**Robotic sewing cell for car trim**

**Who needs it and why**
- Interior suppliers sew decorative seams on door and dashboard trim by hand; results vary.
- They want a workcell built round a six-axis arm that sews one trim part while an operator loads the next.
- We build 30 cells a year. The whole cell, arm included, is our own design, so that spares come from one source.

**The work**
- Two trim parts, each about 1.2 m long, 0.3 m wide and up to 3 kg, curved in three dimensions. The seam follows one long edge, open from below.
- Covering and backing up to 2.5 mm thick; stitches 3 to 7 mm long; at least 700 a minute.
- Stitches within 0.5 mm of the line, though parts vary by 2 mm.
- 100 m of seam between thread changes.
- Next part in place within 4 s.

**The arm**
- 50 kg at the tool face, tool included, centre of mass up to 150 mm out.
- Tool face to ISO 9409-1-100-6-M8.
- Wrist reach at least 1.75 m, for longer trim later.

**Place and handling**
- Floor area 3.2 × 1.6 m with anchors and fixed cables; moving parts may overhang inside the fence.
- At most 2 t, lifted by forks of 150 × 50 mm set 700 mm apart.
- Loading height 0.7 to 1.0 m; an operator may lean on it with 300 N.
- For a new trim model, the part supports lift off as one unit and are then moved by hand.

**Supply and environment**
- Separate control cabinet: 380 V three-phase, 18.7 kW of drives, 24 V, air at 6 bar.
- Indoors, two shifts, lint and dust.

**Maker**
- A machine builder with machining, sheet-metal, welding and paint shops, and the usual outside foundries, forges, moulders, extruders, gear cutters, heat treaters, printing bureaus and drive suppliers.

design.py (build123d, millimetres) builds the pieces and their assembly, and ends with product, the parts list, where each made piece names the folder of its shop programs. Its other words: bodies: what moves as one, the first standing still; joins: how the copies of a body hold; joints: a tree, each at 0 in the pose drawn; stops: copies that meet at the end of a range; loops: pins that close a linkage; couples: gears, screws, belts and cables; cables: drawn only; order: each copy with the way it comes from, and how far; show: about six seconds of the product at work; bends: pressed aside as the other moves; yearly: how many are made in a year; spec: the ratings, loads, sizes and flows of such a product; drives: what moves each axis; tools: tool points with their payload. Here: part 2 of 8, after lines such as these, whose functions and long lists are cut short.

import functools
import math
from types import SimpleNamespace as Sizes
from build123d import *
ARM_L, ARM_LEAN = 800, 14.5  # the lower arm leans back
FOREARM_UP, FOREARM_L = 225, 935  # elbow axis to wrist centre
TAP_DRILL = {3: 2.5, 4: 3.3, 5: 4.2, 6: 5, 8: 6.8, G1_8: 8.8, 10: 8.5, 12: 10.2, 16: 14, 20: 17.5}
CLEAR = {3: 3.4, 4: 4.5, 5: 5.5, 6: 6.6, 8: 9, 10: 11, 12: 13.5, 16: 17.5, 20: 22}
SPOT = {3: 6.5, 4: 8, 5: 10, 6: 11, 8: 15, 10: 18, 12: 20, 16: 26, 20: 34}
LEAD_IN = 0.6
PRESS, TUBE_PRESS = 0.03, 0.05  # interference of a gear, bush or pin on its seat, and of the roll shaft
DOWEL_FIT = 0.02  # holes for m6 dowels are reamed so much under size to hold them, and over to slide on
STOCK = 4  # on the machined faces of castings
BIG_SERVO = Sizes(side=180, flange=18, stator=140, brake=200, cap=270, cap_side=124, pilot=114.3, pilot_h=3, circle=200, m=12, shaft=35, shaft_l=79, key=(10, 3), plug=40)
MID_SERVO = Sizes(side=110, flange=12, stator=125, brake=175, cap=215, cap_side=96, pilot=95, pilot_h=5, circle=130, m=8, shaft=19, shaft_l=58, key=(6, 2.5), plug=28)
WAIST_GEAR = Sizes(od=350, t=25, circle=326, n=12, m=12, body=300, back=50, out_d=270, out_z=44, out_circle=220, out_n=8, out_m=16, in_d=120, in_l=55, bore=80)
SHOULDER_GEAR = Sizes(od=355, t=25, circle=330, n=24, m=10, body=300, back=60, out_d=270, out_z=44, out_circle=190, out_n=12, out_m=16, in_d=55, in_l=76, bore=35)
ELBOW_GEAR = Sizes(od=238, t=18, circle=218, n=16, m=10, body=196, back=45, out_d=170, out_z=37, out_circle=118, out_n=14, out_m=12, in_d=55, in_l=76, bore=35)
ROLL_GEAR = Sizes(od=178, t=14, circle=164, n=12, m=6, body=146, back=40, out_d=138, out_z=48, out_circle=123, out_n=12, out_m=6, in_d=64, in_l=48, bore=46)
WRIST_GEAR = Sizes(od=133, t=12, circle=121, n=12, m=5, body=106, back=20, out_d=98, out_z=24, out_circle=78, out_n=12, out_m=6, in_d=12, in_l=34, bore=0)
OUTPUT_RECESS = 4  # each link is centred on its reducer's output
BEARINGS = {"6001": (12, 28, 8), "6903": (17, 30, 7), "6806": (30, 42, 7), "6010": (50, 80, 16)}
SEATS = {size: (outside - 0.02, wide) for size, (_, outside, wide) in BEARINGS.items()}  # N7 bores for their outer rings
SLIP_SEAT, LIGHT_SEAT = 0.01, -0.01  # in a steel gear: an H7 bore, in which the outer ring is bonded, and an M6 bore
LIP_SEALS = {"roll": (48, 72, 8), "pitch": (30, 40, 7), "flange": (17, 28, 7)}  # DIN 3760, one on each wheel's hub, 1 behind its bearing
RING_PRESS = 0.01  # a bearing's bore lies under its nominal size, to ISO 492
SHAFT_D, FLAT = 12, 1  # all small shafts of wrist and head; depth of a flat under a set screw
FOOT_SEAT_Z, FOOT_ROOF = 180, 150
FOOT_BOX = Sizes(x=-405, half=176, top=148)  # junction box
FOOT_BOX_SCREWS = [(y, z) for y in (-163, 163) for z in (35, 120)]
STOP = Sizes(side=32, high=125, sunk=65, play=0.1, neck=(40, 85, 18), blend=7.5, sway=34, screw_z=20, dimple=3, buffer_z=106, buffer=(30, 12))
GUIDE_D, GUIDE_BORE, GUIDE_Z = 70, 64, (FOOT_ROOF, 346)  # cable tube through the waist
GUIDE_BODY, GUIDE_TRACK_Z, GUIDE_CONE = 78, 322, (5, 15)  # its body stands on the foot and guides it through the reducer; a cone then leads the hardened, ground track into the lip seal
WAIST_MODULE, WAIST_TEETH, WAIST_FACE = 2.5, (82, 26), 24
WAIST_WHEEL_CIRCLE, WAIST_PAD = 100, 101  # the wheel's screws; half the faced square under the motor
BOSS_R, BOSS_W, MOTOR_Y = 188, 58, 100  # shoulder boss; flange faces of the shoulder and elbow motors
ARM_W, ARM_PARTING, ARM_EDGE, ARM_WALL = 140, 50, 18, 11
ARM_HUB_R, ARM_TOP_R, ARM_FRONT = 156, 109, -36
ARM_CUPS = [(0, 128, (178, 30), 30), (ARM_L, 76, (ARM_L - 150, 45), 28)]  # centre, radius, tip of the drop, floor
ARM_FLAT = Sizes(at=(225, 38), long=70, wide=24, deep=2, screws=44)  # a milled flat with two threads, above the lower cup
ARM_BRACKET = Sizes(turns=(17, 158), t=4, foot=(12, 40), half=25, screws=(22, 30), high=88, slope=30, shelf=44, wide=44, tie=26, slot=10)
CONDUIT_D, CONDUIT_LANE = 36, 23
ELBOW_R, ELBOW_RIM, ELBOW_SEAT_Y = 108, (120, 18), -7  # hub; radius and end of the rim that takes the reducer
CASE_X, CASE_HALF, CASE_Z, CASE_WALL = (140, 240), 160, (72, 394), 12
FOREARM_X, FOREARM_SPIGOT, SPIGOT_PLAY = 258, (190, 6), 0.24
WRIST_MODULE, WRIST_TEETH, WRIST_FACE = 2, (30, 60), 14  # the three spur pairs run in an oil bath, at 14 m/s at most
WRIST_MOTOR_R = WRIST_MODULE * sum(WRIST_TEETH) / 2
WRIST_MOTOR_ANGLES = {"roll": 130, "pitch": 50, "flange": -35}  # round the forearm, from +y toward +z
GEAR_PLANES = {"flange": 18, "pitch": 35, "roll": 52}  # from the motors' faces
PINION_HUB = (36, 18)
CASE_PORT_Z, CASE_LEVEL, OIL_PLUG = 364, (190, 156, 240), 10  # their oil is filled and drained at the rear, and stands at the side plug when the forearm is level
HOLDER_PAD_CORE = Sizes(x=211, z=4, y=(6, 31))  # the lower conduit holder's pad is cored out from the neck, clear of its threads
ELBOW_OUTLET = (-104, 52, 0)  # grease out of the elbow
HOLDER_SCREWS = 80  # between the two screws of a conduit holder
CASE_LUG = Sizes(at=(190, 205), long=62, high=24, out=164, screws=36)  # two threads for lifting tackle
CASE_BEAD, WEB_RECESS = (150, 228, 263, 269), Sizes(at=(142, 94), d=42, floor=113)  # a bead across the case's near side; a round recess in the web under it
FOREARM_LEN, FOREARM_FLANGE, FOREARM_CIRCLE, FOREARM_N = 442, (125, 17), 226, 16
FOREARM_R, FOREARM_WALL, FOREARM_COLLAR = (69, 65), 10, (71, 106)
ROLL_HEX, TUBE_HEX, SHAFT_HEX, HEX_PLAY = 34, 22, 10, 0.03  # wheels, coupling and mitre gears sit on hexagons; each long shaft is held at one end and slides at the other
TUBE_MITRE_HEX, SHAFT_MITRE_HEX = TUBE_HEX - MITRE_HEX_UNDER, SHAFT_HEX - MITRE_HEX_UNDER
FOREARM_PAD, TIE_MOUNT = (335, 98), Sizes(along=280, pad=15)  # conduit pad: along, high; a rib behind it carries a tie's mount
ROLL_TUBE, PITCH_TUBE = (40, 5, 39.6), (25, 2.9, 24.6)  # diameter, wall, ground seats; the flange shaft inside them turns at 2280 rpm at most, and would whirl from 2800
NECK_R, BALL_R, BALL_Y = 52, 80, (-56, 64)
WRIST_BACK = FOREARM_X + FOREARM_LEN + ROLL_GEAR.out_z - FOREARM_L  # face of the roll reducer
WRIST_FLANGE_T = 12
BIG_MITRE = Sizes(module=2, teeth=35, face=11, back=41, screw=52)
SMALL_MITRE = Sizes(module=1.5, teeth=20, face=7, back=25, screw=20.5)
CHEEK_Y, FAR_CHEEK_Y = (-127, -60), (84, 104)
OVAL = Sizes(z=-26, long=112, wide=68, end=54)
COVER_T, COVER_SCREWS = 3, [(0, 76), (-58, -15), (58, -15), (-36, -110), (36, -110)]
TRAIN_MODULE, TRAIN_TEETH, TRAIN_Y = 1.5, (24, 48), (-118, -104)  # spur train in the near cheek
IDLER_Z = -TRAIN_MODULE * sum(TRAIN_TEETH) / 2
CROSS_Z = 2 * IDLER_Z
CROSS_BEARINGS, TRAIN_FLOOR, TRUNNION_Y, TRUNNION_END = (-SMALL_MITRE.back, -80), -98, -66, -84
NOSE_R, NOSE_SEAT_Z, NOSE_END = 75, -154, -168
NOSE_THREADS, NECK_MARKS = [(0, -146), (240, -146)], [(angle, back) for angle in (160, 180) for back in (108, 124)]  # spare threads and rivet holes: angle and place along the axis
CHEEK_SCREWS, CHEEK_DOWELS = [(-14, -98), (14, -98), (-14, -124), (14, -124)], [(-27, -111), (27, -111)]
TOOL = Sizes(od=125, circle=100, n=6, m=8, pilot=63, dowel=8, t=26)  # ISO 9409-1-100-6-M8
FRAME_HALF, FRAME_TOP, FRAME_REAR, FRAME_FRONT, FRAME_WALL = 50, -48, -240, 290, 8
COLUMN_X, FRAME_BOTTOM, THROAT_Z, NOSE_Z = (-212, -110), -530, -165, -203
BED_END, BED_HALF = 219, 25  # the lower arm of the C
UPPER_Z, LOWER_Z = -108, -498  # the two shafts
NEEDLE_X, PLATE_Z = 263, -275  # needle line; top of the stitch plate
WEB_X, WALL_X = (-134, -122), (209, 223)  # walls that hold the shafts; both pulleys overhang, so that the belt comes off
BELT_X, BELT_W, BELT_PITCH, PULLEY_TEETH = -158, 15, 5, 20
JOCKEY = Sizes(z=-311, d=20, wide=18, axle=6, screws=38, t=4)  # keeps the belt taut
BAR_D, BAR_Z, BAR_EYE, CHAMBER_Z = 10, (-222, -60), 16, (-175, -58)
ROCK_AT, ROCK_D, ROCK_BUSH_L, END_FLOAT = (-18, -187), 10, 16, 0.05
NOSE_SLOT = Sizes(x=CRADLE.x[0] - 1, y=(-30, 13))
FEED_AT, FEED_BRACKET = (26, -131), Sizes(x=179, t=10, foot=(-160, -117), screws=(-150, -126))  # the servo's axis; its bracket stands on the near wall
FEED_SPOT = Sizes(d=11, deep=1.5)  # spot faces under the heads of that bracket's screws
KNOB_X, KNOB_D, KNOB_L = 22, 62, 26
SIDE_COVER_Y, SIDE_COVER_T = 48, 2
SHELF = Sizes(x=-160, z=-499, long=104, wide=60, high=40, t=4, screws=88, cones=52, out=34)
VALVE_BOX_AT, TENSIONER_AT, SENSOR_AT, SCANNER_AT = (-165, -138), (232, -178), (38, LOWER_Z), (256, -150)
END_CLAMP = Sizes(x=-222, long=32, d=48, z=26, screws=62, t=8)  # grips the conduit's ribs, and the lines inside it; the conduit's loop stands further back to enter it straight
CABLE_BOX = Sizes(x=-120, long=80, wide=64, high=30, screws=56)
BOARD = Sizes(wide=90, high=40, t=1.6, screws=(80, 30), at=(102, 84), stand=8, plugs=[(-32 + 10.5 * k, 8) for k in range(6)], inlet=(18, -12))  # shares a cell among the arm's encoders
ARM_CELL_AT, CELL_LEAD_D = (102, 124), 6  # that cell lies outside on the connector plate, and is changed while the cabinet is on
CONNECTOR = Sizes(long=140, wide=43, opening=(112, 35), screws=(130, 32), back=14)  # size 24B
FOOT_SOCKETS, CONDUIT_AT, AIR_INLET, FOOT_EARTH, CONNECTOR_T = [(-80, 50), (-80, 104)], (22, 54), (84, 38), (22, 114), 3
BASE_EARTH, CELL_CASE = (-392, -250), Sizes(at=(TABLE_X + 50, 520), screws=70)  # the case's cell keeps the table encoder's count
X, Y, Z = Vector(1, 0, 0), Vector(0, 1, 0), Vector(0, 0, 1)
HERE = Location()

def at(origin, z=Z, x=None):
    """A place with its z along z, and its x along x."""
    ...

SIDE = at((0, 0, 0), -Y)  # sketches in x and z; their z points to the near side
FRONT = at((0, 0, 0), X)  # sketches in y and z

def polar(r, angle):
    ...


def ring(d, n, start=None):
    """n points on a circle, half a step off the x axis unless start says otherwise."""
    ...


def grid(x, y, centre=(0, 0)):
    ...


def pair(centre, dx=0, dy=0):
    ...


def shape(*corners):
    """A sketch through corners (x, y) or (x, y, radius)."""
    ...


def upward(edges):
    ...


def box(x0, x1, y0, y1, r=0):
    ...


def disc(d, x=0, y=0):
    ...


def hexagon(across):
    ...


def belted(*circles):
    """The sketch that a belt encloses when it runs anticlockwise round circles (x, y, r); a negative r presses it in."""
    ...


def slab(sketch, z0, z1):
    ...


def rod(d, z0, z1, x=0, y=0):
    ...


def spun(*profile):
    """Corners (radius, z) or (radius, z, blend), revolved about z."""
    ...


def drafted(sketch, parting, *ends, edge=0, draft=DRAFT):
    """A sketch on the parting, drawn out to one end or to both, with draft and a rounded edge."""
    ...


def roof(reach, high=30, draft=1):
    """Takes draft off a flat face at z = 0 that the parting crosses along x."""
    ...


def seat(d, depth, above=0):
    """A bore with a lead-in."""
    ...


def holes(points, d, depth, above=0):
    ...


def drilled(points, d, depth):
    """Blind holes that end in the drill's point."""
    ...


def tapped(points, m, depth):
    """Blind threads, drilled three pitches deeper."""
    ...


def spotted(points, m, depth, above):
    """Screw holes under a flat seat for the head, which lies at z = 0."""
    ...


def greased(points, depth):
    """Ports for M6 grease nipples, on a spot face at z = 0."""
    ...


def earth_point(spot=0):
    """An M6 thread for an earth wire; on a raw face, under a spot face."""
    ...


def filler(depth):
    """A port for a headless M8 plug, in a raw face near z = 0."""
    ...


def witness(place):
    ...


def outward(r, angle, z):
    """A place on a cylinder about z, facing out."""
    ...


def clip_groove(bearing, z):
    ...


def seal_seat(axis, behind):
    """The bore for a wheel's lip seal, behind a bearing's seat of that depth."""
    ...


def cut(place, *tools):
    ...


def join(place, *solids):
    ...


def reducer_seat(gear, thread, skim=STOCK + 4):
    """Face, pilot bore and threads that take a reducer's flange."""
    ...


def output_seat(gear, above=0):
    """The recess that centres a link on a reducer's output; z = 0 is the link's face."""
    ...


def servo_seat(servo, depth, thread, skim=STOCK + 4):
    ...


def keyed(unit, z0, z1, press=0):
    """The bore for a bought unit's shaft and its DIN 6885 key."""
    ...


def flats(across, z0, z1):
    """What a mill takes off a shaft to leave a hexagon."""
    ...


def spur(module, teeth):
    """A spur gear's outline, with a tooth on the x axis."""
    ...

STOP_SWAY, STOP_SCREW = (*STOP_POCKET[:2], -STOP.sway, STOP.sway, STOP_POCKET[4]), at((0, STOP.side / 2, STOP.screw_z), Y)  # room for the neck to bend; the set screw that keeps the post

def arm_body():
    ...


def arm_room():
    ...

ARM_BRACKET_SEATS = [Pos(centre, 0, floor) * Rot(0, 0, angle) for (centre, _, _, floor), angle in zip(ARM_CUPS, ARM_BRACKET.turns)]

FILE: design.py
ARM_BRACKET_SCREWS = pair((ARM_BRACKET.screws[0], 0), 0, ARM_BRACKET.screws[1])
ARM_FLAT_SEAT, ARM_FLAT_SCREWS = Pos(*ARM_FLAT.at, ARM_W - ARM_FLAT.deep), pair((0, 0), 0, ARM_FLAT.screws)


def arm_flat():
    return box(-ARM_FLAT.wide / 2, ARM_FLAT.wide / 2, -ARM_FLAT.long / 2, ARM_FLAT.long / 2, 5.5)


def make_lower_arm():
    with BuildPart() as arm:
        add(arm_body())
        add(arm_room(), mode=Mode.SUBTRACT)
        for (centre, _, _, floor), gear in zip(ARM_CUPS, (SHOULDER_GEAR, ELBOW_GEAR)):
            cut(at((centre, 0, 0), -Z), output_seat(gear))
            cut(at((centre, 0, floor - 2)), *spotted(ring(gear.out_circle, gear.out_n), gear.out_m, 40, 4), *greased([(0, 0)], 40))
        for place in ARM_BRACKET_SEATS:
            cut(place, *tapped(ARM_BRACKET_SCREWS, 6, 12))
        cut(ARM_FLAT_SEAT, slab(arm_flat(), 0, 2 * ARM_FLAT.deep), *holes(ARM_FLAT_SCREWS, 6, ARM_WALL))
        cut(HERE, witness(outward(ARM_HUB_R, -90 - ARM_LEAN, 20)), witness(Pos(ARM_L, 0) * outward(ARM_TOP_R, 0, 20)))
    return arm.part


ELBOW_SEAT = at((0, ELBOW_SEAT_Y, 0), -Y)
ELBOW_MOTOR_SEAT = at((0, MOTOR_Y, 0), Y)
FOREARM_SEAT = at((FOREARM_X, 0, FOREARM_UP), X)
WRIST_MOTORS = {name: polar(WRIST_MOTOR_R, angle) for name, angle in WRIST_MOTOR_ANGLES.items()}
WRIST_MOTOR_SEATS = {name: at((CASE_X[0], y, FOREARM_UP + z), -X) for name, (y, z) in WRIST_MOTORS.items()}
CASE_HOLDERS = [at((188, 0, CASE_Z[1])), at((232, 20, 42), X)]
CASE_PORT_SEAT = at((CASE_X[0] - STOCK, 0, CASE_PORT_Z), -X)
ELBOW_OUTLET_SEAT, OIL_PORTS = at(ELBOW_OUTLET, -X), [CASE_PORT_SEAT, at(CASE_LEVEL, Y)]
ELBOW_EARTH, EARTH_SPOT = at((210, 50, 12), Y), 36
HOLDER_HOLES = [(0, -HOLDER_SCREWS / 2), (0, HOLDER_SCREWS / 2)]


def case_outline(inset=0):
    low, high, half = CASE_Z[0] + inset, CASE_Z[1] - inset, CASE_HALF - inset
    side = [(half - 48, low + 4, 60 - inset), (half - 2, 190, 160), (half, high - 5, 118 - inset)]
    return shape((0, low, 600), *side, (0, high, 600), *[(-y, z, r) for y, z, r in side[::-1]])


@functools.cache
def elbow_body():
    rear, front = CASE_X[0] - STOCK - 2, CASE_X[1] + 1
    with BuildPart() as elbow:
        case = slab(case_outline(), rear, front)
        join(FRONT, case.fillet(12, [e for e in case.edges() if e.bounding_box().size.Z < 0.1]))
        cut(at((rear + 0.2, 0, FOREARM_UP), -X, Z), roof(250))
        cut(at((front - 0.2, 0, FOREARM_UP), X, Z), roof(250))
        join(FOREARM_SEAT, spun((0, -30), (140, -30), (140, -21, 3), (131, -14, 8), (129, STOCK + 2), (0, STOCK + 2)))
        cut(FOREARM_SEAT * at((0, 0, STOCK + 1.8), Z, Y), roof(150))
        join(SIDE, drafted(belted((0, 0, ELBOW_R), (166, 48, 34), (205, 88, 24)), 0, -ELBOW_SEAT_Y + STOCK, -MOTOR_Y + 6, edge=3))  # hub and neck
        join(SIDE, drafted(disc(2 * ELBOW_RIM[0]), 0, -ELBOW_SEAT_Y + STOCK, -ELBOW_RIM[1], edge=2))
        join(SIDE, drafted(box(-95, 95, -95, 95, 42), 0, -MOTOR_Y - STOCK, edge=3))  # motor pad
        join(SIDE, drafted(shape((152, 250, 14), (58, 116, 14), (140, 56, 16), (226, 100, 20), (226, 250, 14)), 0, 118, edge=6, draft=3))  # web over the arm's hub
        join(SIDE, drafted(box(156, 220, 370, CASE_Z[1] + STOCK, 8), 0, 50, -50, edge=3))  # pad for the upper conduit holder
        join(SIDE * Pos(CASE_LUG.at), drafted(box(-CASE_LUG.long / 2, CASE_LUG.long / 2, -CASE_LUG.high / 2, CASE_LUG.high / 2, 8), CASE_HALF - 20, CASE_LUG.out, edge=2, draft=3))
        join(SIDE, drafted(shape((150, -12, 8), (236, -10, 8), (236, 96, 8), (150, 96, 8)), 0, 9, -52, edge=3))
        join(SIDE, drafted(box(*CASE_BEAD, 2), CASE_HALF - 12, CASE_HALF + 1, draft=3))
        cut(SIDE, drafted(disc(WEB_RECESS.d, *WEB_RECESS.at), WEB_RECESS.floor + 17, WEB_RECESS.floor, draft=10))
    return elbow.part


def elbow_room():
    pilot, small = ELBOW_GEAR.body / 2 - STOCK, BIG_SERVO.pilot / 2 - STOCK
    far = ELBOW_SEAT_Y - MOTOR_Y
    return spun((0, 35), (pilot - 1, 35), (pilot, ELBOW_SEAT_Y), (pilot - 1, far + 30, 10), (small, far + 22), (small - 2, far - 35), (0, far - 35)).moved(ELBOW_SEAT)


def case_room():
    with BuildPart() as room:
        inside = slab(case_outline(CASE_WALL + 4), CASE_X[0] + 15, CASE_X[1] - CASE_WALL - 3)
        join(FRONT, inside)
        join(FOREARM_SEAT, rod(FOREARM_SPIGOT[0] - 2 * STOCK, -50, 30))
        join(SIDE, slab(shape((120, -18, 6), (182, 36, 12), (205, 78, 12), (205, 112, 4), (158, 112, 4), (158, 94, 4), (88, 94, 6), (116, 48, 40)), -78, -6))  # neck and web are hollow
        pad = HOLDER_PAD_CORE
        join(SIDE, slab(box(ELBOW_RIM[0], pad.x, pad.z, CASE_Z[0], 10), -pad.y[1], -pad.y[0]))
        join(SIDE, slab(shape((86, 119, 8), (140, 82, 10), (170, 100, 6), (170, 195, 6), (140, 195, 10)), 13, 102))
    return room.part


def make_elbow_housing():
    with BuildPart() as elbow:
        add(elbow_body())
        cut(HERE, elbow_room(), case_room())
        cut(ELBOW_SEAT, *reducer_seat(ELBOW_GEAR, 16))
        cut(ELBOW_MOTOR_SEAT, slab(box(-110, 110, -110, 110), 0, STOCK), *servo_seat(BIG_SERVO, 30, 22))
        cut(FOREARM_SEAT, rod(280, 0, 10), seat(FOREARM_SPIGOT[0], 36), *tapped(ring(FOREARM_CIRCLE, FOREARM_N), 8, 18))
        for place in WRIST_MOTOR_SEATS.values():
            cut(place, *servo_seat(MID_SERVO, 17, 18))
        cut(ELBOW_OUTLET_SEAT, *greased([(0, 0)], 24))
        for place in OIL_PORTS:
            cut(place, rod(SPOT[OIL_PLUG], 0, 6), rod(OIL_PLUG, -12, 0), rod(TAP_DRILL[OIL_PLUG], -24, 0))
        cut(ELBOW_EARTH, *earth_point(EARTH_SPOT))
        cut(SIDE * Pos(*CASE_LUG.at, CASE_LUG.out), *tapped([(way * CASE_LUG.screws / 2, 0) for way in (-1, 1)], 8, 11))
        cut(SIDE, witness(outward(ELBOW_RIM[0], 90 + ARM_LEAN, -6)))
        for place in CASE_HOLDERS:
            cut(place, slab(box(-45, 45, -50, 50, 12), 0, 14), *tapped(HOLDER_HOLES, 6, 11))
    return elbow.part


FOREARM_HOLDER = at((0, FOREARM_PAD[1], FOREARM_PAD[0]), Y, Z)
TIE_MOUNT_HOLE = (TIE_MOUNT.along - FOREARM_PAD[0], 0)
ROLL_SEAT = at((0, 0, FOREARM_LEN))
ROLL_BEARING_DEPTH = BEARINGS["6010"][2] + 2


@functools.cache
def forearm_body():
    (r, t), (spigot, deep), end = FOREARM_FLANGE, FOREARM_SPIGOT, FOREARM_LEN
    nose = ROLL_GEAR.od / 2
    with BuildPart() as forearm:
        add(spun((0, -deep - STOCK - 2), (r, -deep - STOCK - 2), (r, t + 2), (101, t + 6, 6), (FOREARM_R[0] + 4, 54, 24), (*FOREARM_COLLAR, 4), (FOREARM_R[0] - 0.5, FOREARM_COLLAR[1] + 4, 4),
                 (FOREARM_R[1], end - 62, 24), (nose, end - 36, 12), (nose, end + STOCK + 2), (0, end + STOCK + 2)))
        cut(at((0, 0, -deep - STOCK - 1.8), -Z, Y), roof(150))
        cut(at((0, 0, end + STOCK + 1.8), Z, Y), roof(150))
        pad = shape((30, FOREARM_PAD[0] - 40, 5), (FOREARM_PAD[1] + STOCK, FOREARM_PAD[0] - 34, 6), (FOREARM_PAD[1] + STOCK, FOREARM_PAD[0] + 34, 6), (72, FOREARM_PAD[0] + 78, 5), (30, FOREARM_PAD[0] + 78, 5))
        rib = box(30, FOREARM_PAD[1] + STOCK, TIE_MOUNT.along - TIE_MOUNT.pad, FOREARM_PAD[0], 6)
        join(at((0, 0, 0), X), drafted(pad, 0, 48, -48, edge=2, draft=2), drafted(rib, 0, TIE_MOUNT.pad, -TIE_MOUNT.pad, edge=2, draft=2))
    return forearm.part


def forearm_room():
    end, seal, pilot = FOREARM_LEN, LIP_SEALS["roll"][1] / 2 - STOCK, ROLL_GEAR.body / 2 - STOCK
    inner = [r - FOREARM_WALL for r in FOREARM_R]
    return spun((0, -50), (seal, -50), (seal, 25), (72, 25, 5), (inner[0], 58, 20), (inner[1], end - 58, 20), (pilot, end - 38, 4), (pilot, end + 45), (0, end + 45))


def make_forearm():
    (r, t), (spigot, deep) = FOREARM_FLANGE, FOREARM_SPIGOT
    with BuildPart() as forearm:
        add(forearm_body())
        add(forearm_room(), mode=Mode.SUBTRACT)
        cut(HERE, spun((0, -20), (r + 5, -20), (r + 5, 0), ((spigot - SPIGOT_PLAY) / 2, 0), ((spigot - SPIGOT_PLAY) / 2, -deep), (0, -deep)))
        cut(HERE, spun((102, t), (r + 5, t), (r + 5, t + 10), (102, t + 10)))  # seat of the screw heads
        cut(at((0, 0, -deep), -Z), seat(SEATS["6010"][0], ROLL_BEARING_DEPTH), seal_seat("roll", ROLL_BEARING_DEPTH))
        cut(at((0, 0, t)), *holes(ring(FOREARM_CIRCLE, FOREARM_N), CLEAR[8], t))
        cut(ROLL_SEAT, *reducer_seat(ROLL_GEAR, 14))
        cut(FOREARM_HOLDER, slab(box(-80, 50, -60, 60), 0, 10), *tapped([*HOLDER_HOLES, TIE_MOUNT_HOLE], 6, 11))
        cut(ROLL_SEAT, witness(outward(ROLL_GEAR.od / 2, 90, -12)))
    return forearm.part


BACK = at((0, 0, 0), -X)  # from the wrist centre toward the elbow
FAR = at((0, 0, 0), Y)
PITCH_SEAT = at((0, BALL_Y[1], 0), Y)
MITRE_BEARING_X = BIG_MITRE.back + 3
MITRE_CLIP_X = MITRE_BEARING_X + BEARINGS["6010"][2]
WRIST_PORTS = [SIDE * outward(BALL_R, 90, 10), SIDE * outward(BALL_R - 1, 0, -22)]  # grease in and out of the pitch reducer and its mitre gears


@functools.cache
def wrist_body():
    flange, back = ROLL_GEAR.out_d / 2 + 5, -WRIST_BACK
    trunnion = BEARINGS["6010"][0] / 2 + STOCK + 2
    with BuildPart() as wrist:
        join(BACK, spun((0, 40), (NECK_R + 6, 40), (NECK_R, 84, 60), (NECK_R, back - WRIST_FLANGE_T - 7, 4), (flange, back - WRIST_FLANGE_T - 2), (flange, back + OUTPUT_RECESS + STOCK), (0, back + OUTPUT_RECESS + STOCK)))
        cut(at((WRIST_BACK - OUTPUT_RECESS - STOCK + 0.2, 0, 0), -X, Y), roof(90))
        join(SIDE, spun((0, -BALL_Y[1] - STOCK), (BALL_R - 6, -BALL_Y[1] - STOCK), (BALL_R + 2, 0, 300), (BALL_R - 4, -BALL_Y[0] - 4, 20), (trunnion, -BALL_Y[0], 3), (trunnion - 2, STOCK - TRUNNION_END), (0, STOCK - TRUNNION_END)))
        cut(at((0, BALL_Y[1] + STOCK - 0.2, 0), Y), roof(90))
        cut(at((0, TRUNNION_END - STOCK + 0.2, 0), -Y), roof(40))
    return wrist.part


def wrist_room():
    pilot = WRIST_GEAR.body / 2 - STOCK
    with BuildPart() as room:
        join(BACK, spun((0, 8), (24, 8), (24, 22), (38, 22), (38, 66), (42, 72), (42, 40 - WRIST_BACK), (0, 40 - WRIST_BACK)))
        join(FAR, spun((0, CROSS_BEARINGS[0] + 4), (40, CROSS_BEARINGS[0] + 4, 6), (40, 28, 5), (pilot, 42, 5), (pilot, BALL_Y[1] + 40), (0, BALL_Y[1] + 40)))
    return room.part


def cross_seat():
    """The bore for a cross shaft's two bearings and their circlip, from the near side."""
    return [rod(SEATS["6001"][0], -CROSS_BEARINGS[0], 130), rod(24, 0, 40), clip_groove("6001", -CROSS_BEARINGS[1])]


def make_wrist_body():
    bore, outside = BEARINGS["6010"][0], SEATS["6010"][0]
    flange = ROLL_GEAR.out_d / 2 + 5
    with BuildPart() as wrist:
        add(wrist_body())
        add(wrist_room(), mode=Mode.SUBTRACT)
        cut(at((WRIST_BACK - OUTPUT_RECESS, 0, 0), -X), rod(170, 0, 10), output_seat(ROLL_GEAR), *holes(ring(ROLL_GEAR.out_circle, ROLL_GEAR.out_n), CLEAR[6], 22))
        cut(BACK, spun((NECK_R + 3, -WRIST_BACK - WRIST_FLANGE_T), (flange + 5, -WRIST_BACK - WRIST_FLANGE_T), (flange + 5, -WRIST_BACK - WRIST_FLANGE_T - 10), (NECK_R + 3, -WRIST_BACK - WRIST_FLANGE_T - 10)))
        cut(BACK, rod(outside, MITRE_BEARING_X, 80), clip_groove("6010", MITRE_CLIP_X))
        cut(PITCH_SEAT, rod(170, 0, 10), *reducer_seat(WRIST_GEAR, 12))
        cut(SIDE, spun((bore / 2, -TRUNNION_Y), (45, -TRUNNION_Y), (45, 100), (0, 100), (0, -TRUNNION_END), (bore / 2, -TRUNNION_END)), *cross_seat())
        cut(HERE, *[filler(46).moved(place) for place in WRIST_PORTS], witness(at((WRIST_BACK + 6, 0, flange))), witness(at((0, -40, BALL_R - 2))))
        cut(FRONT, *[witness(outward(NECK_R, angle, -back)) for angle, back in NECK_MARKS])
    return wrist.part


def oval(grow=0):
    """The cheeks' outline, of four arcs."""
    end, wide, long = OVAL.end + grow, OVAL.wide + grow, OVAL.long + grow
    c = long - end
    side = (c * c + wide * wide - end * end) / (2 * (wide - end))
    x, y = (side - wide) * end / (side - end), c * side / (side - end)
    corners = [(x, -y), (wide, 0), (x, y), (0, long), (-x, y), (-wide, 0), (-x, -y), (0, -long), (x, -y)]
    return upward([Edge.make_three_point_arc(*[(u, v + OVAL.z) for u, v in corners[k:k + 3]]) for k in (0, 2, 4, 6)])


NOSE_SEAT = at((0, 0, NOSE_SEAT_Z), -Z)
NEAR_COVER = at((0, CHEEK_Y[0], 0), -Y)
BRIDGE_END = at((0, FAR_CHEEK_Y[0], 0), Y, -X)
NOSE_PORTS = [outward(NOSE_R - 4, angle, -124) for angle in (0, 180)]  # grease in and out of the flange reducer and its mitre gears
TRAIN_PORTS = [at((way * (OVAL.wide - 3), sum(TRAIN_Y) / 2, IDLER_Z), X * way) for way in (-1, 1)]  # and of the spur train


@functools.cache
def swing_body():
    top = -BALL_R - 3
    with BuildPart() as swing:
        join(SIDE, slab(oval(), -CHEEK_Y[1] - 0.2, STOCK - CHEEK_Y[0]))
        cut(at((0, CHEEK_Y[1], 0), Y, Z), roof(150))
        cut(at((0, CHEEK_Y[0] - STOCK + 0.2, 0), -Y, Z), roof(150))
        add(spun((0, top - 2), (28, top - 4, 5), (68, -114, 14), (NOSE_R, -134, 20), (NOSE_R, NOSE_END - STOCK), (0, NOSE_END - STOCK)))
        cut(at((0, 0, NOSE_END - STOCK + 0.2), -Z, Y), roof(90))
        join(SIDE, slab(shape((0, top), (22, top - 2, 10), (50, -110, 10), (36, -136, 10), (0, -139), (-36, -136, 10), (-50, -110, 10), (-22, top - 2, 10)), -FAR_CHEEK_Y[0] - STOCK, 90))  # bridge
        cut(at((0, FAR_CHEEK_Y[0] + STOCK - 0.2, CROSS_Z), Y, Z), roof(60))
    return swing.part


def train_room(inset=0):
    small, large = (TRAIN_MODULE * (teeth + 2) / 2 + 2.5 - inset for teeth in TRAIN_TEETH)
    return belted((0, 0, small), (0, IDLER_Z, large), (0, CROSS_Z, small), (0, IDLER_Z, large))


def swing_rooms():
    """The cores of the gear train, the trunnion's bearing and the flange reducer; all three are milled larger."""
    pilot, floor = WRIST_GEAR.body / 2 - STOCK, NOSE_SEAT_Z + WRIST_GEAR.back - 1
    return [slab(train_room(3), 3 - TRAIN_FLOOR, 30 - CHEEK_Y[0]).moved(SIDE), rod(64, -CHEEK_Y[1] - 30, 25 - CHEEK_Y[1]).moved(SIDE),
            spun((0, NOSE_END - 40), (pilot, NOSE_END - 40), (pilot, floor, 4), (20, floor, 4), (20, CROSS_Z + 15, 4), (0, CROSS_Z + 15))]


def make_swing_housing():
    outside, wide = SEATS["6010"]
    with BuildPart() as swing:
        add(swing_body())
        cut(NEAR_COVER, slab(oval(5), 0, 10), slab(train_room(), CHEEK_Y[0] - TRAIN_FLOOR, 0), *tapped(COVER_SCREWS, 4, 10))
        cut(at((0, CHEEK_Y[1] - 2, 0), Y), rod(outside + 12, 0, 5), seat(outside, CHEEK_Y[1] - 2 - TRUNNION_Y + wide), rod(outside - 10, -26, 0), rod(24, -50, 0))
        cut(SIDE * Pos(0, CROSS_Z), *cross_seat())
        cut(at((0, TRAIN_FLOOR, IDLER_Z), -Y), *drilled([(0, 0)], SHAFT_D - PRESS, 18))
        cut(at((0, 0, NOSE_END), -Z), rod(170, 0, 10))
        cut(NOSE_SEAT, *reducer_seat(WRIST_GEAR, 12, 16), rod(46, NOSE_SEAT_Z - CROSS_Z - 18, 0))
        cut(BRIDGE_END, slab(box(-60, 60, -150, -70), 0, 10), *tapped(CHEEK_SCREWS, 6, 14), *drilled(CHEEK_DOWELS, 8 - DOWEL_FIT, 15))
        cut(HERE, *[filler(depth).moved(place) for places, depth in ((NOSE_PORTS, 52), (TRAIN_PORTS, 28)) for place in places])
        for angle, z in NOSE_THREADS:
            cut(outward(NOSE_R + 0.5, angle, z), *tapped([(0, 0)], 6, 6))
        cut(HERE, witness(at((0, CHEEK_Y[1] - 12, OVAL.z + OVAL.long))), witness(outward(NOSE_R, 90, NOSE_END + 7)))
    return swing.part


# ---- The arm's turned, milled and cut pieces
GUIDE_TRACK = [(GUIDE_BODY / 2, GUIDE_TRACK_Z - 8), (GUIDE_D / 2, GUIDE_TRACK_Z), (GUIDE_D / 2, GUIDE_Z[1] - GUIDE_CONE[0]), (GUIDE_D / 2 - GUIDE_CONE[0] * math.tan(math.radians(GUIDE_CONE[1])), GUIDE_Z[1])]


def make_guide_tube():
    (low, high), r = GUIDE_Z, GUIDE_D / 2
    with BuildPart() as tube:
        add(spun((GUIDE_BORE / 2, low), (r - LEAD_IN, low), (r, low + LEAD_IN), (r, FOOT_SEAT_Z), (GUIDE_BODY / 2, FOOT_SEAT_Z), *GUIDE_TRACK, (GUIDE_BORE / 2, high)))
    return tube.part


def bend(t, angle, half):
    """A bend of inside radius t about y, which starts under its axis and rises toward +x."""
    return Solid.revolve(box(t, 2 * t, -half, half).moved(at((0, 0, 0), X, -Z)), angle, Axis((0, 0, 0), -Y))


SHELF_AT = Pos(ARM_BRACKET.foot[1] + ARM_BRACKET.t, 0, ARM_BRACKET.high) * Rot(0, ARM_BRACKET.slope, 0) * Pos(0, 0, 2 * ARM_BRACKET.t)  # on its top face, where it leaves the bend


def shelf_outline():
    """A slot and two notches leave a web under each conduit."""
    b, inner, outer = ARM_BRACKET, CONDUIT_LANE - CONDUIT_D / 2, CONDUIT_LANE + CONDUIT_D / 2
    start, end = b.tie - b.slot / 2, b.tie + b.slot / 2
    side = [(0, b.half), (6, b.half, 2), (6, b.wide, 4), (start, b.wide, 1), (start, outer, 1), (end, outer, 1), (end, b.wide, 1), (b.shelf, b.wide, 4)]
    return (shape(*side, *[(x, -y, *r) for x, y, *r in side[::-1]]) - box(start, end, -inner, inner, 1)).face()


def make_conduit_bracket():
    """Its foot points to the cup's centre; the upright is folded over to the shelf."""
    b, t, (toe, heel) = ARM_BRACKET, ARM_BRACKET.t, ARM_BRACKET.foot
    with BuildPart() as bracket:
        add([slab(shape((toe, -b.half, 4), (heel - 2 * t, -b.half), (heel - 2 * t, b.half), (toe, b.half, 4)), 0, t), slab(box(heel - t, heel, -b.half, b.half), 2 * t, b.high)])
        join(Pos(heel - 2 * t, 0, 2 * t), bend(t, 90, b.half))
        join(Pos(heel + t, 0, b.high) * Rot(0, 180 + b.slope, 0), bend(t, 90 + b.slope, b.half))
        join(SHELF_AT, slab(shelf_outline(), -t, 0))
        cut(HERE, *holes(ARM_BRACKET_SCREWS, CLEAR[6], 0, t))
    return bracket.part


STOP_FACES = [at((0, way * STOP.side / 2, STOP.buffer_z), Y * way) for way in (-1, 1)]


def stop_notches():
    """Drawn in y and z; they leave the neck."""
    low, high, t = STOP.neck
    return [box(way * t / 2, way * STOP.side, low, high, STOP.blend) for way in (-1, 1)]


def make_waist_stop():
    half = STOP.side / 2
    with BuildPart() as stop:
        add(slab(box(-half, half, -half, half, 4), 0, STOP.high))
        cut(FRONT, *[slab(notch, -half, half) for notch in stop_notches()])
        cut(STOP_FACES[0], rod(6, -STOP.side, 0))
        cut(STOP_SCREW, rod(CLEAR[10], -STOP.dimple, 0))
    return stop.part


CONNECTOR_SCREWS = [p for centre in FOOT_SOCKETS for p in grid(*CONNECTOR.screws, centre)]
ARM_CELL_SCREWS = pair(ARM_CELL_AT, CELL_CASE.screws)


def connector_opening(play=0):
    long, wide = (size / 2 - play for size in CONNECTOR.opening)
    return box(-long, long, -wide, wide, 2)


def make_connector_plate():
    with BuildPart() as plate:
        add(slab(box(4 - FOOT_BOX.half, FOOT_BOX.half - 4, 12, FOOT_BOX.top - 6, 8), 0, CONNECTOR_T))
        cut(HERE, *[slab(connector_opening().moved(Pos(*p)), 0, CONNECTOR_T) for p in FOOT_SOCKETS])
        for points, d in ((FOOT_BOX_SCREWS, CLEAR[6]), (CONNECTOR_SCREWS + ARM_CELL_SCREWS, 4), ([ARM_CELL_AT], CELL_LEAD_D), ([CONDUIT_AT], 40.4), ([AIR_INLET], 16.4), ([FOOT_EARTH], CLEAR[8]), (grid(*BOARD.screws, BOARD.at), 4.2)):
            cut(HERE, *holes(points, d, 0, CONNECTOR_T))
    return plate.part


def make_backup_board():
    with BuildPart() as board:
        add(slab(box(-BOARD.wide / 2, BOARD.wide / 2, -BOARD.high / 2, BOARD.high / 2), 0, BOARD.t))
        cut(HERE, *holes(grid(*BOARD.screws), 3.2, 0, BOARD.t))
    return board.part


def make_waist_wheel():
    with BuildPart() as wheel:
        extrude(spur(WAIST_MODULE, WAIST_TEETH[0]), WAIST_FACE + 2)
        cut(HERE, rod(WAIST_GEAR.bore, 0, 30), rod(150, WAIST_FACE - 10, 30))
        cut(at((0, 0, 0), -Z), seat(WAIST_GEAR.in_d, 3))
        cut(HERE, *holes(ring(WAIST_WHEEL_CIRCLE, 6), CLEAR[6], 0, 30))
    return wheel.part


def make_waist_pinion():
    with BuildPart() as pinion:
        extrude(spur(WAIST_MODULE, WAIST_TEETH[1]), WAIST_FACE)
        add(rod(52, WAIST_FACE, WAIST_FACE + 20))
        cut(HERE, *keyed(BIG_SERVO, 0, WAIST_FACE + 20))
        cut(at((0, 0, WAIST_FACE + 10), Y), rod(6, 0, 30))
    return pinion.part


def make_wrist_pinion():
    hub, long = PINION_HUB
    with BuildPart() as pinion:
        extrude(spur(WRIST_MODULE, WRIST_TEETH[0]), WRIST_FACE)
        add(rod(hub, WRIST_FACE, WRIST_FACE + long))
        cut(HERE, *keyed(MID_SERVO, 0, WRIST_FACE + long))
        cut(at((0, 0, WRIST_FACE + long / 2), Y), rod(6, 0, 30))
    return pinion.part


def wheel_blank(axis, bearing, shoulder):
    """The teeth and hub of a wheel on one of the three concentric shafts. Its bearing stands on the shoulder, and a cone leads the hub into its lip seal."""
    (bore, outside, wide), track, end = BEARINGS[bearing], LIP_SEALS[axis][0] / 2, WHEEL_L[axis]
    hub = [(outside / 2 + 3, WRIST_FACE), (outside / 2 + 3, shoulder - 0.5), (bore / 2 + 2, shoulder - 0.5)] if shoulder == GEAR_STEP else [(bore / 2 + 2, WRIST_FACE)]
    step = [(bore / 2, shoulder + wide), (track, shoulder + wide + 1)] if track < bore / 2 else []
    return [slab(spur(WRIST_MODULE, WRIST_TEETH[1]), 0, WRIST_FACE), spun((0, WRIST_FACE), *hub, (bore / 2 + 2, shoulder), (bore / 2, shoulder), *step, (track, end - 2), (track - LEAD_IN, end), (0, end))]


GEAR_STEP = GEAR_PLANES["pitch"] - GEAR_PLANES["flange"]
ROLL_SHOULDER = FOREARM_X - FOREARM_SPIGOT[1] + 2 - CASE_X[0] - GEAR_PLANES["roll"]
WHEEL_L, TUBE_GRIP = {"roll": ROLL_SHOULDER + 28, "pitch": 44, "flange": 34}, {"roll": 46, "pitch": 24}
ROLL_WHEEL_SCREW = at((0, 0, ROLL_SHOULDER - 9), Y)  # a set screw that bears on the roll shaft
WHEEL_SEATS = {size: (BEARINGS[size][1] + SLIP_SEAT, BEARINGS[size][2]) for size in ("6806", "6903")}  # these two are pressed on their hubs, and slide into the next wheel
LIGHT_SEAT_D = BEARINGS["6001"][1] + LIGHT_SEAT


def make_roll_wheel():
    with BuildPart() as wheel:
        add(wheel_blank("roll", "6010", ROLL_SHOULDER))
        cut(at((0, 0, 0), -Z), seat(*WHEEL_SEATS["6806"]), seal_seat("pitch", BEARINGS["6806"][2]), rod(36, -100, 0))
        cut(at((0, 0, WHEEL_L["roll"])), seat(ROLL_TUBE[2] - TUBE_PRESS, TUBE_GRIP["roll"]))
        cut(ROLL_WHEEL_SCREW, rod(6, 0, 30))
    return wheel.part


def make_pitch_wheel():
    with BuildPart() as wheel:
        add(wheel_blank("pitch", "6806", GEAR_STEP))
        cut(at((0, 0, 0), -Z), seat(*WHEEL_SEATS["6903"]), seal_seat("flange", BEARINGS["6903"][2]))
        cut(HERE, slab(hexagon(TUBE_HEX + HEX_PLAY), 0, WHEEL_L["pitch"]))
    return wheel.part


END_RECESS, END_CAP, END_PLAY = 12, (22, 4), 0.2  # the flange shaft's end lies behind an oil-tight cap; the other small shafts end short, so that a washer clamps what they carry
SHAFT_FLOAT = 1  # each way, for the flange shaft's sawn length and the growth of the forearm


def make_flange_wheel():
    with BuildPart() as wheel:
        add(wheel_blank("flange", "6903", GEAR_STEP))
        cut(HERE, slab(hexagon(SHAFT_HEX + HEX_PLAY), 0, WHEEL_L["flange"]))
        cut(at((0, 0, 0), -Z), seat(END_CAP[0], END_RECESS))
    return wheel.part


COUPLING_L = 30
WHEEL_X = {name: CASE_X[0] + plane for name, plane in GEAR_PLANES.items()}  # from the elbow axis
ROLL_INPUT_X = FOREARM_X + FOREARM_LEN - ROLL_GEAR.in_l
TUBE_X = {"roll": (WHEEL_X["roll"] + WHEEL_L["roll"] - TUBE_GRIP["roll"], ROLL_INPUT_X - 4),
          "pitch": (WHEEL_X["pitch"] + WHEEL_L["pitch"] - TUBE_GRIP["pitch"], FOREARM_L - 42),
          "flange": (WHEEL_X["flange"] + END_RECESS - SHAFT_FLOAT, FOREARM_L - 12)}
HEX_L = {"pitch": TUBE_GRIP["pitch"] + 2, "flange": WHEEL_L["flange"] - END_RECESS + 2 * SHAFT_FLOAT}
MITRE_HEX_L = {"pitch": 21, "flange": SMALL_MITRE.back - 12}
TUBE_SEATS = {"roll": (TUBE_GRIP["roll"] + 4, COUPLING_L - 2), "pitch": (HEX_L["pitch"], MITRE_HEX_L["pitch"])}  # ground lengths at the rear and the front
SHAFT_L = {name: front - rear for name, (rear, front) in TUBE_X.items()}


def drive_tube(name, tube):
    (d, wall, ground), (rear, front), long = tube, TUBE_SEATS[name], SHAFT_L[name]
    with BuildPart() as shaft:
        add(spun((d / 2 - wall, 0), (ground / 2, 0), (ground / 2, rear), (d / 2, rear), (d / 2, long - front), (ground / 2, long - front), (ground / 2, long), (d / 2 - wall, long)))
    return shaft.part


def make_roll_shaft():
    """Pressed into its wheel; its hexagon floats in the coupling, 2 short of the shoulder."""
    with BuildPart() as shaft:
        add(drive_tube("roll", ROLL_TUBE))
        cut(HERE, flats(ROLL_HEX, SHAFT_L["roll"] - TUBE_SEATS["roll"][1], SHAFT_L["roll"]))
    return shaft.part


def make_pitch_shaft():
    with BuildPart() as shaft:
        add(drive_tube("pitch", PITCH_TUBE))
        cut(HERE, flats(TUBE_HEX, 0, HEX_L["pitch"]), flats(TUBE_MITRE_HEX, SHAFT_L["pitch"] - MITRE_HEX_L["pitch"], SHAFT_L["pitch"]))
    return shaft.part


def plain_shaft(long, d=SHAFT_D):
    with BuildPart() as shaft:
        with BuildSketch():
            Circle(d / 2)
        extrude(amount=long)
    return shaft.part


def make_flange_shaft():
    with BuildPart() as shaft:
        add(plain_shaft(SHAFT_L["flange"]))
        cut(HERE, flats(SHAFT_HEX, 0, HEX_L["flange"]), flats(SHAFT_MITRE_HEX, SHAFT_L["flange"] - MITRE_HEX_L["flange"], SHAFT_L["flange"]))
        cut(at((0, 0, 0), -Z), *tapped([(0, 0)], 6, 12))
    return shaft.part

ROLL_INPUT_SCREWS = ring(55, 6)


def make_roll_coupling():
    with BuildPart() as coupling:
        add(spun((0, 3), (ROLL_GEAR.bore / 2 - 0.02, 3), (ROLL_GEAR.bore / 2 - 0.02, 0), (ROLL_GEAR.in_d / 2, 0), (ROLL_GEAR.in_d / 2, -7), (23.5, -7), (23.5, -COUPLING_L), (0, -COUPLING_L)))
        cut(HERE, slab(hexagon(ROLL_HEX + HEX_PLAY), -COUPLING_L, 3), *holes(ROLL_INPUT_SCREWS, CLEAR[4], 7))
    return coupling.part


CROSS_END, CROSS_COLLAR = -TRAIN_Y[0] - END_PLAY, (-CROSS_BEARINGS[1], -TRAIN_Y[1])  # it ends short of its gear, so that the washer clamps that on the collar
CROSS_PROFILE = [(0, 12), (SHAFT_D / 2 - LEAD_IN, 12), (SHAFT_D / 2, 12 + LEAD_IN), (SHAFT_D / 2, CROSS_COLLAR[0]), (8, CROSS_COLLAR[0]), (8, CROSS_COLLAR[1]), (SHAFT_D / 2, CROSS_COLLAR[1]), (SHAFT_D / 2, CROSS_END), (0, CROSS_END)]


def make_cross_shaft():
    with BuildPart() as shaft:
        add(spun(*CROSS_PROFILE))
        cut(HERE, flats(SHAFT_HEX, CROSS_COLLAR[1], CROSS_END), flats(SHAFT_MITRE_HEX, 12, SMALL_MITRE.back), spun((0, 12), (1.45, 12), (0, 14.5)))  # hexagons and centre
        cut(at((0, 0, CROSS_END)), *tapped([(0, 0)], 6, 12))
    return shaft.part


def make_cross_gear():
    face = TRAIN_Y[1] - TRAIN_Y[0]
    with BuildPart() as gear:
        extrude(spur(TRAIN_MODULE, TRAIN_TEETH[0]), face)
        cut(HERE, slab(hexagon(SHAFT_HEX + HEX_PLAY), 0, face))
    return gear.part


def make_bearing_spacer():
    long = CROSS_BEARINGS[0] - CROSS_BEARINGS[1] - 2 * BEARINGS["6001"][2]
    with BuildPart() as spacer:
        add(spun((SHAFT_D / 2 + 0.1, 0), (8, 0), (8, long), (SHAFT_D / 2 + 0.1, long)))
    return spacer.part


def make_idler_gear():
    face = TRAIN_Y[1] - TRAIN_Y[0]
    with BuildPart() as idler:
        extrude(spur(TRAIN_MODULE, TRAIN_TEETH[1]), face)
        cut(at((0, 0, 0), -Z), seat(LIGHT_SEAT_D, 11), rod(24, -face, 0))
    return idler.part


def make_idler_pin():
    """The bearing slides on, and a washer clamps it on the collar."""
    r, journal, collar = SHAFT_D / 2, SHAFT_D / 2 - RING_PRESS, TRAIN_FLOOR - TRAIN_Y[1] + 3
    end = collar + BEARINGS["6001"][2] - END_PLAY
    with BuildPart() as pin:
        add(spun((0, -14), (r - LEAD_IN, -14), (r, LEAD_IN - 14), (r, 0), (8, 0), (8, collar), (journal, collar), (journal, end - LEAD_IN), (journal - LEAD_IN, end), (0, end)))
        cut(at((0, 0, end)), *tapped([(0, 0)], 6, 12))
    return pin.part


FAR_CHEEK_T = FAR_CHEEK_Y[1] - FAR_CHEEK_Y[0]
WRIST_OUTPUT_SCREWS = ring(WRIST_GEAR.out_circle, WRIST_GEAR.out_n)


def make_far_cheek():
    with BuildPart() as cheek:
        extrude(oval(), FAR_CHEEK_T)
        cut(at((0, 0, 0), -Z), output_seat(WRIST_GEAR))
        cut(at((0, 0, FAR_CHEEK_T - 7)), *spotted(WRIST_OUTPUT_SCREWS + CHEEK_SCREWS, 6, FAR_CHEEK_T, 7))
        cut(at((0, 0, FAR_CHEEK_T)), *tapped(COVER_SCREWS, 4, 10), *holes(CHEEK_DOWELS, 8 + DOWEL_FIT, FAR_CHEEK_T))
    return cheek.part


def make_wrist_cover():
    with BuildPart() as cover:
        extrude(oval(), COVER_T)
        cut(HERE, *holes(COVER_SCREWS, CLEAR[4], 0, COVER_T))
    return cover.part


TOOL_HOLES, TOOL_DOWEL = ring(TOOL.circle, TOOL.n), [(TOOL.circle / 2, 0)]


def make_tool_flange():
    """z = 0 is the face that takes the tool, to ISO 9409-1-100-6-M8."""
    with BuildPart() as flange:
        add(spun((0, -TOOL.t), (TOOL.od / 2 - 1, -TOOL.t), (TOOL.od / 2, 1 - TOOL.t), (TOOL.od / 2, -1), (TOOL.od / 2 - 1, 0), (0, 0)))
        cut(at((0, 0, -TOOL.t), -Z), output_seat(WRIST_GEAR))
        cut(HERE, seat(TOOL.pilot, 6), *tapped(TOOL_HOLES, TOOL.m, 14), *drilled(TOOL_DOWEL, TOOL.dowel - DOWEL_FIT, 12))
        cut(at((0, 0, -10)), *spotted(WRIST_OUTPUT_SCREWS, 6, TOOL.t, 10))
        cut(HERE, witness(outward(TOOL.od / 2, -90, 6 - TOOL.t)))
    return flange.part


# ---- The sewing head
NEAR_FACE = at((0, -FRAME_HALF, 0), -Y)
FEED_SCREW_SEAT = NEAR_FACE * Pos(0, 0, -FEED_SPOT.deep)
BED_FACE = at((0, -BED_HALF, 0), -Y)
FAR_FACE = at((0, SIDE_COVER_Y, 0), Y, -X)
SEWING_MOTOR_SEAT = at((FRAME_REAR, 0, UPPER_Z), -X)
FRAME_PAD = at((0, 0, FRAME_TOP))
NOSE_FACE = at((NEEDLE_X, 0, NOSE_Z), -Z)
PLUG_D = 35
HEAD_EARTH = at((-50, 0, FRAME_TOP), Z, -X)
ROCK_SEAT = at((NOSE_SLOT.x, *ROCK_AT), X)
SHELF_SCREWS = [(SHELF.x + way * SHELF.screws / 2, SHELF.z + 28) for way in (-1, 1)]


def flipped(points):
    """Points of the near side, as the far side sees them."""
    return [(-x, z) for x, z in points]


VALVE_BOX_SCREWS, TENSIONER_SCREWS, SENSOR_SCREWS = pair(VALVE_BOX_AT, 80), pair(TENSIONER_AT, 60), pair(SENSOR_AT, 60)
SCANNER_SCREWS, CABLE_BOX_SCREWS, JOCKEY_SCREWS = pair(SCANNER_AT, 0, 30), pair((CABLE_BOX.x, 0), CABLE_BOX.screws), pair((BELT_X, JOCKEY.z), 0, JOCKEY.screws)
END_CLAMP_SCREWS, FEED_BRACKET_SCREWS = pair((END_CLAMP.x, 0), 0, END_CLAMP.screws), [(FEED_BRACKET.x + FEED_BRACKET.t / 2, z) for z in FEED_BRACKET.screws]


def frame_outline():
    top, rear, front = FRAME_TOP + 3, FRAME_REAR - STOCK, FRAME_FRONT + STOCK
    return shape((rear, top, 6), (rear, THROAT_Z - 5, 8), (COLUMN_X[0] - 2, -250, 60), (COLUMN_X[0] - 2, FRAME_BOTTOM, 6), (COLUMN_X[1], FRAME_BOTTOM, 6), (COLUMN_X[1], -222, 4), (-55, THROAT_Z, 4),
                 (140, THROAT_Z, 10), (190, NOSE_Z - 2, 10), (front, NOSE_Z - 2, 6), (front, top, 6))


@functools.cache
def frame_body():
    with BuildPart() as frame:
        join(SIDE, drafted(frame_outline(), 0, FRAME_HALF, -SIDE_COVER_Y - STOCK, edge=3, draft=1))
        join(SIDE, drafted(box(COLUMN_X[1] - 20, BED_END + STOCK, LOWER_Z - 25.5, LOWER_Z + 25.5, 3), 0, BED_HALF, -BED_HALF, edge=2, draft=1))
    return frame.part


def frame_room():
    top, floor, near = CHAMBER_Z[1], THROAT_Z + 12, FRAME_HALF - FRAME_WALL
    main = shape((WEB_X[1], top - 8, 5), (-48, top - 8, 5), (-40, -78, 5), (40, -78, 5), (48, top, 5), (WALL_X[0], top, 5), (WALL_X[0], NOSE_Z + 4, 3), (192, NOSE_Z + 4, 5), (143, floor, 5), (-60, floor, 5),
                 (WEB_X[1], -217, 5))
    column = shape((WEB_X[0], top - 8, 5), (FRAME_REAR + 12, top - 8, 5), (FRAME_REAR + 12, floor - 7, 10), (COLUMN_X[0] + 14, -220, 20), (COLUMN_X[0] + 14, FRAME_BOTTOM + 9, 5),
                   (WEB_X[1], FRAME_BOTTOM + 9, 5), (WEB_X[1], -240, 10), (WEB_X[0], -222, 10))
    with BuildPart() as room:
        join(SIDE, slab(main, -SIDE_COVER_Y - 24, near), slab(column, -SIDE_COVER_Y - 24, near))
        cut(SIDE, rod(34, 28, near + 1, KNOB_X, UPPER_Z))  # boss of the knob's bush
        join(FRONT, slab(box(-near + 2, near - 2, *CHAMBER_Z, 6), WALL_X[1], FRAME_FRONT + 30))  # needle chamber
        join(FRONT * Pos(0, LOWER_Z), spun((0, WEB_X[0]), (10, WEB_X[0]), (10, COLUMN_X[1] + 2), (16, COLUMN_X[1] + 8), (16, BED_END - 22), (10, BED_END - 16), (10, BED_END + 30), (0, BED_END + 30)))
    return room.part
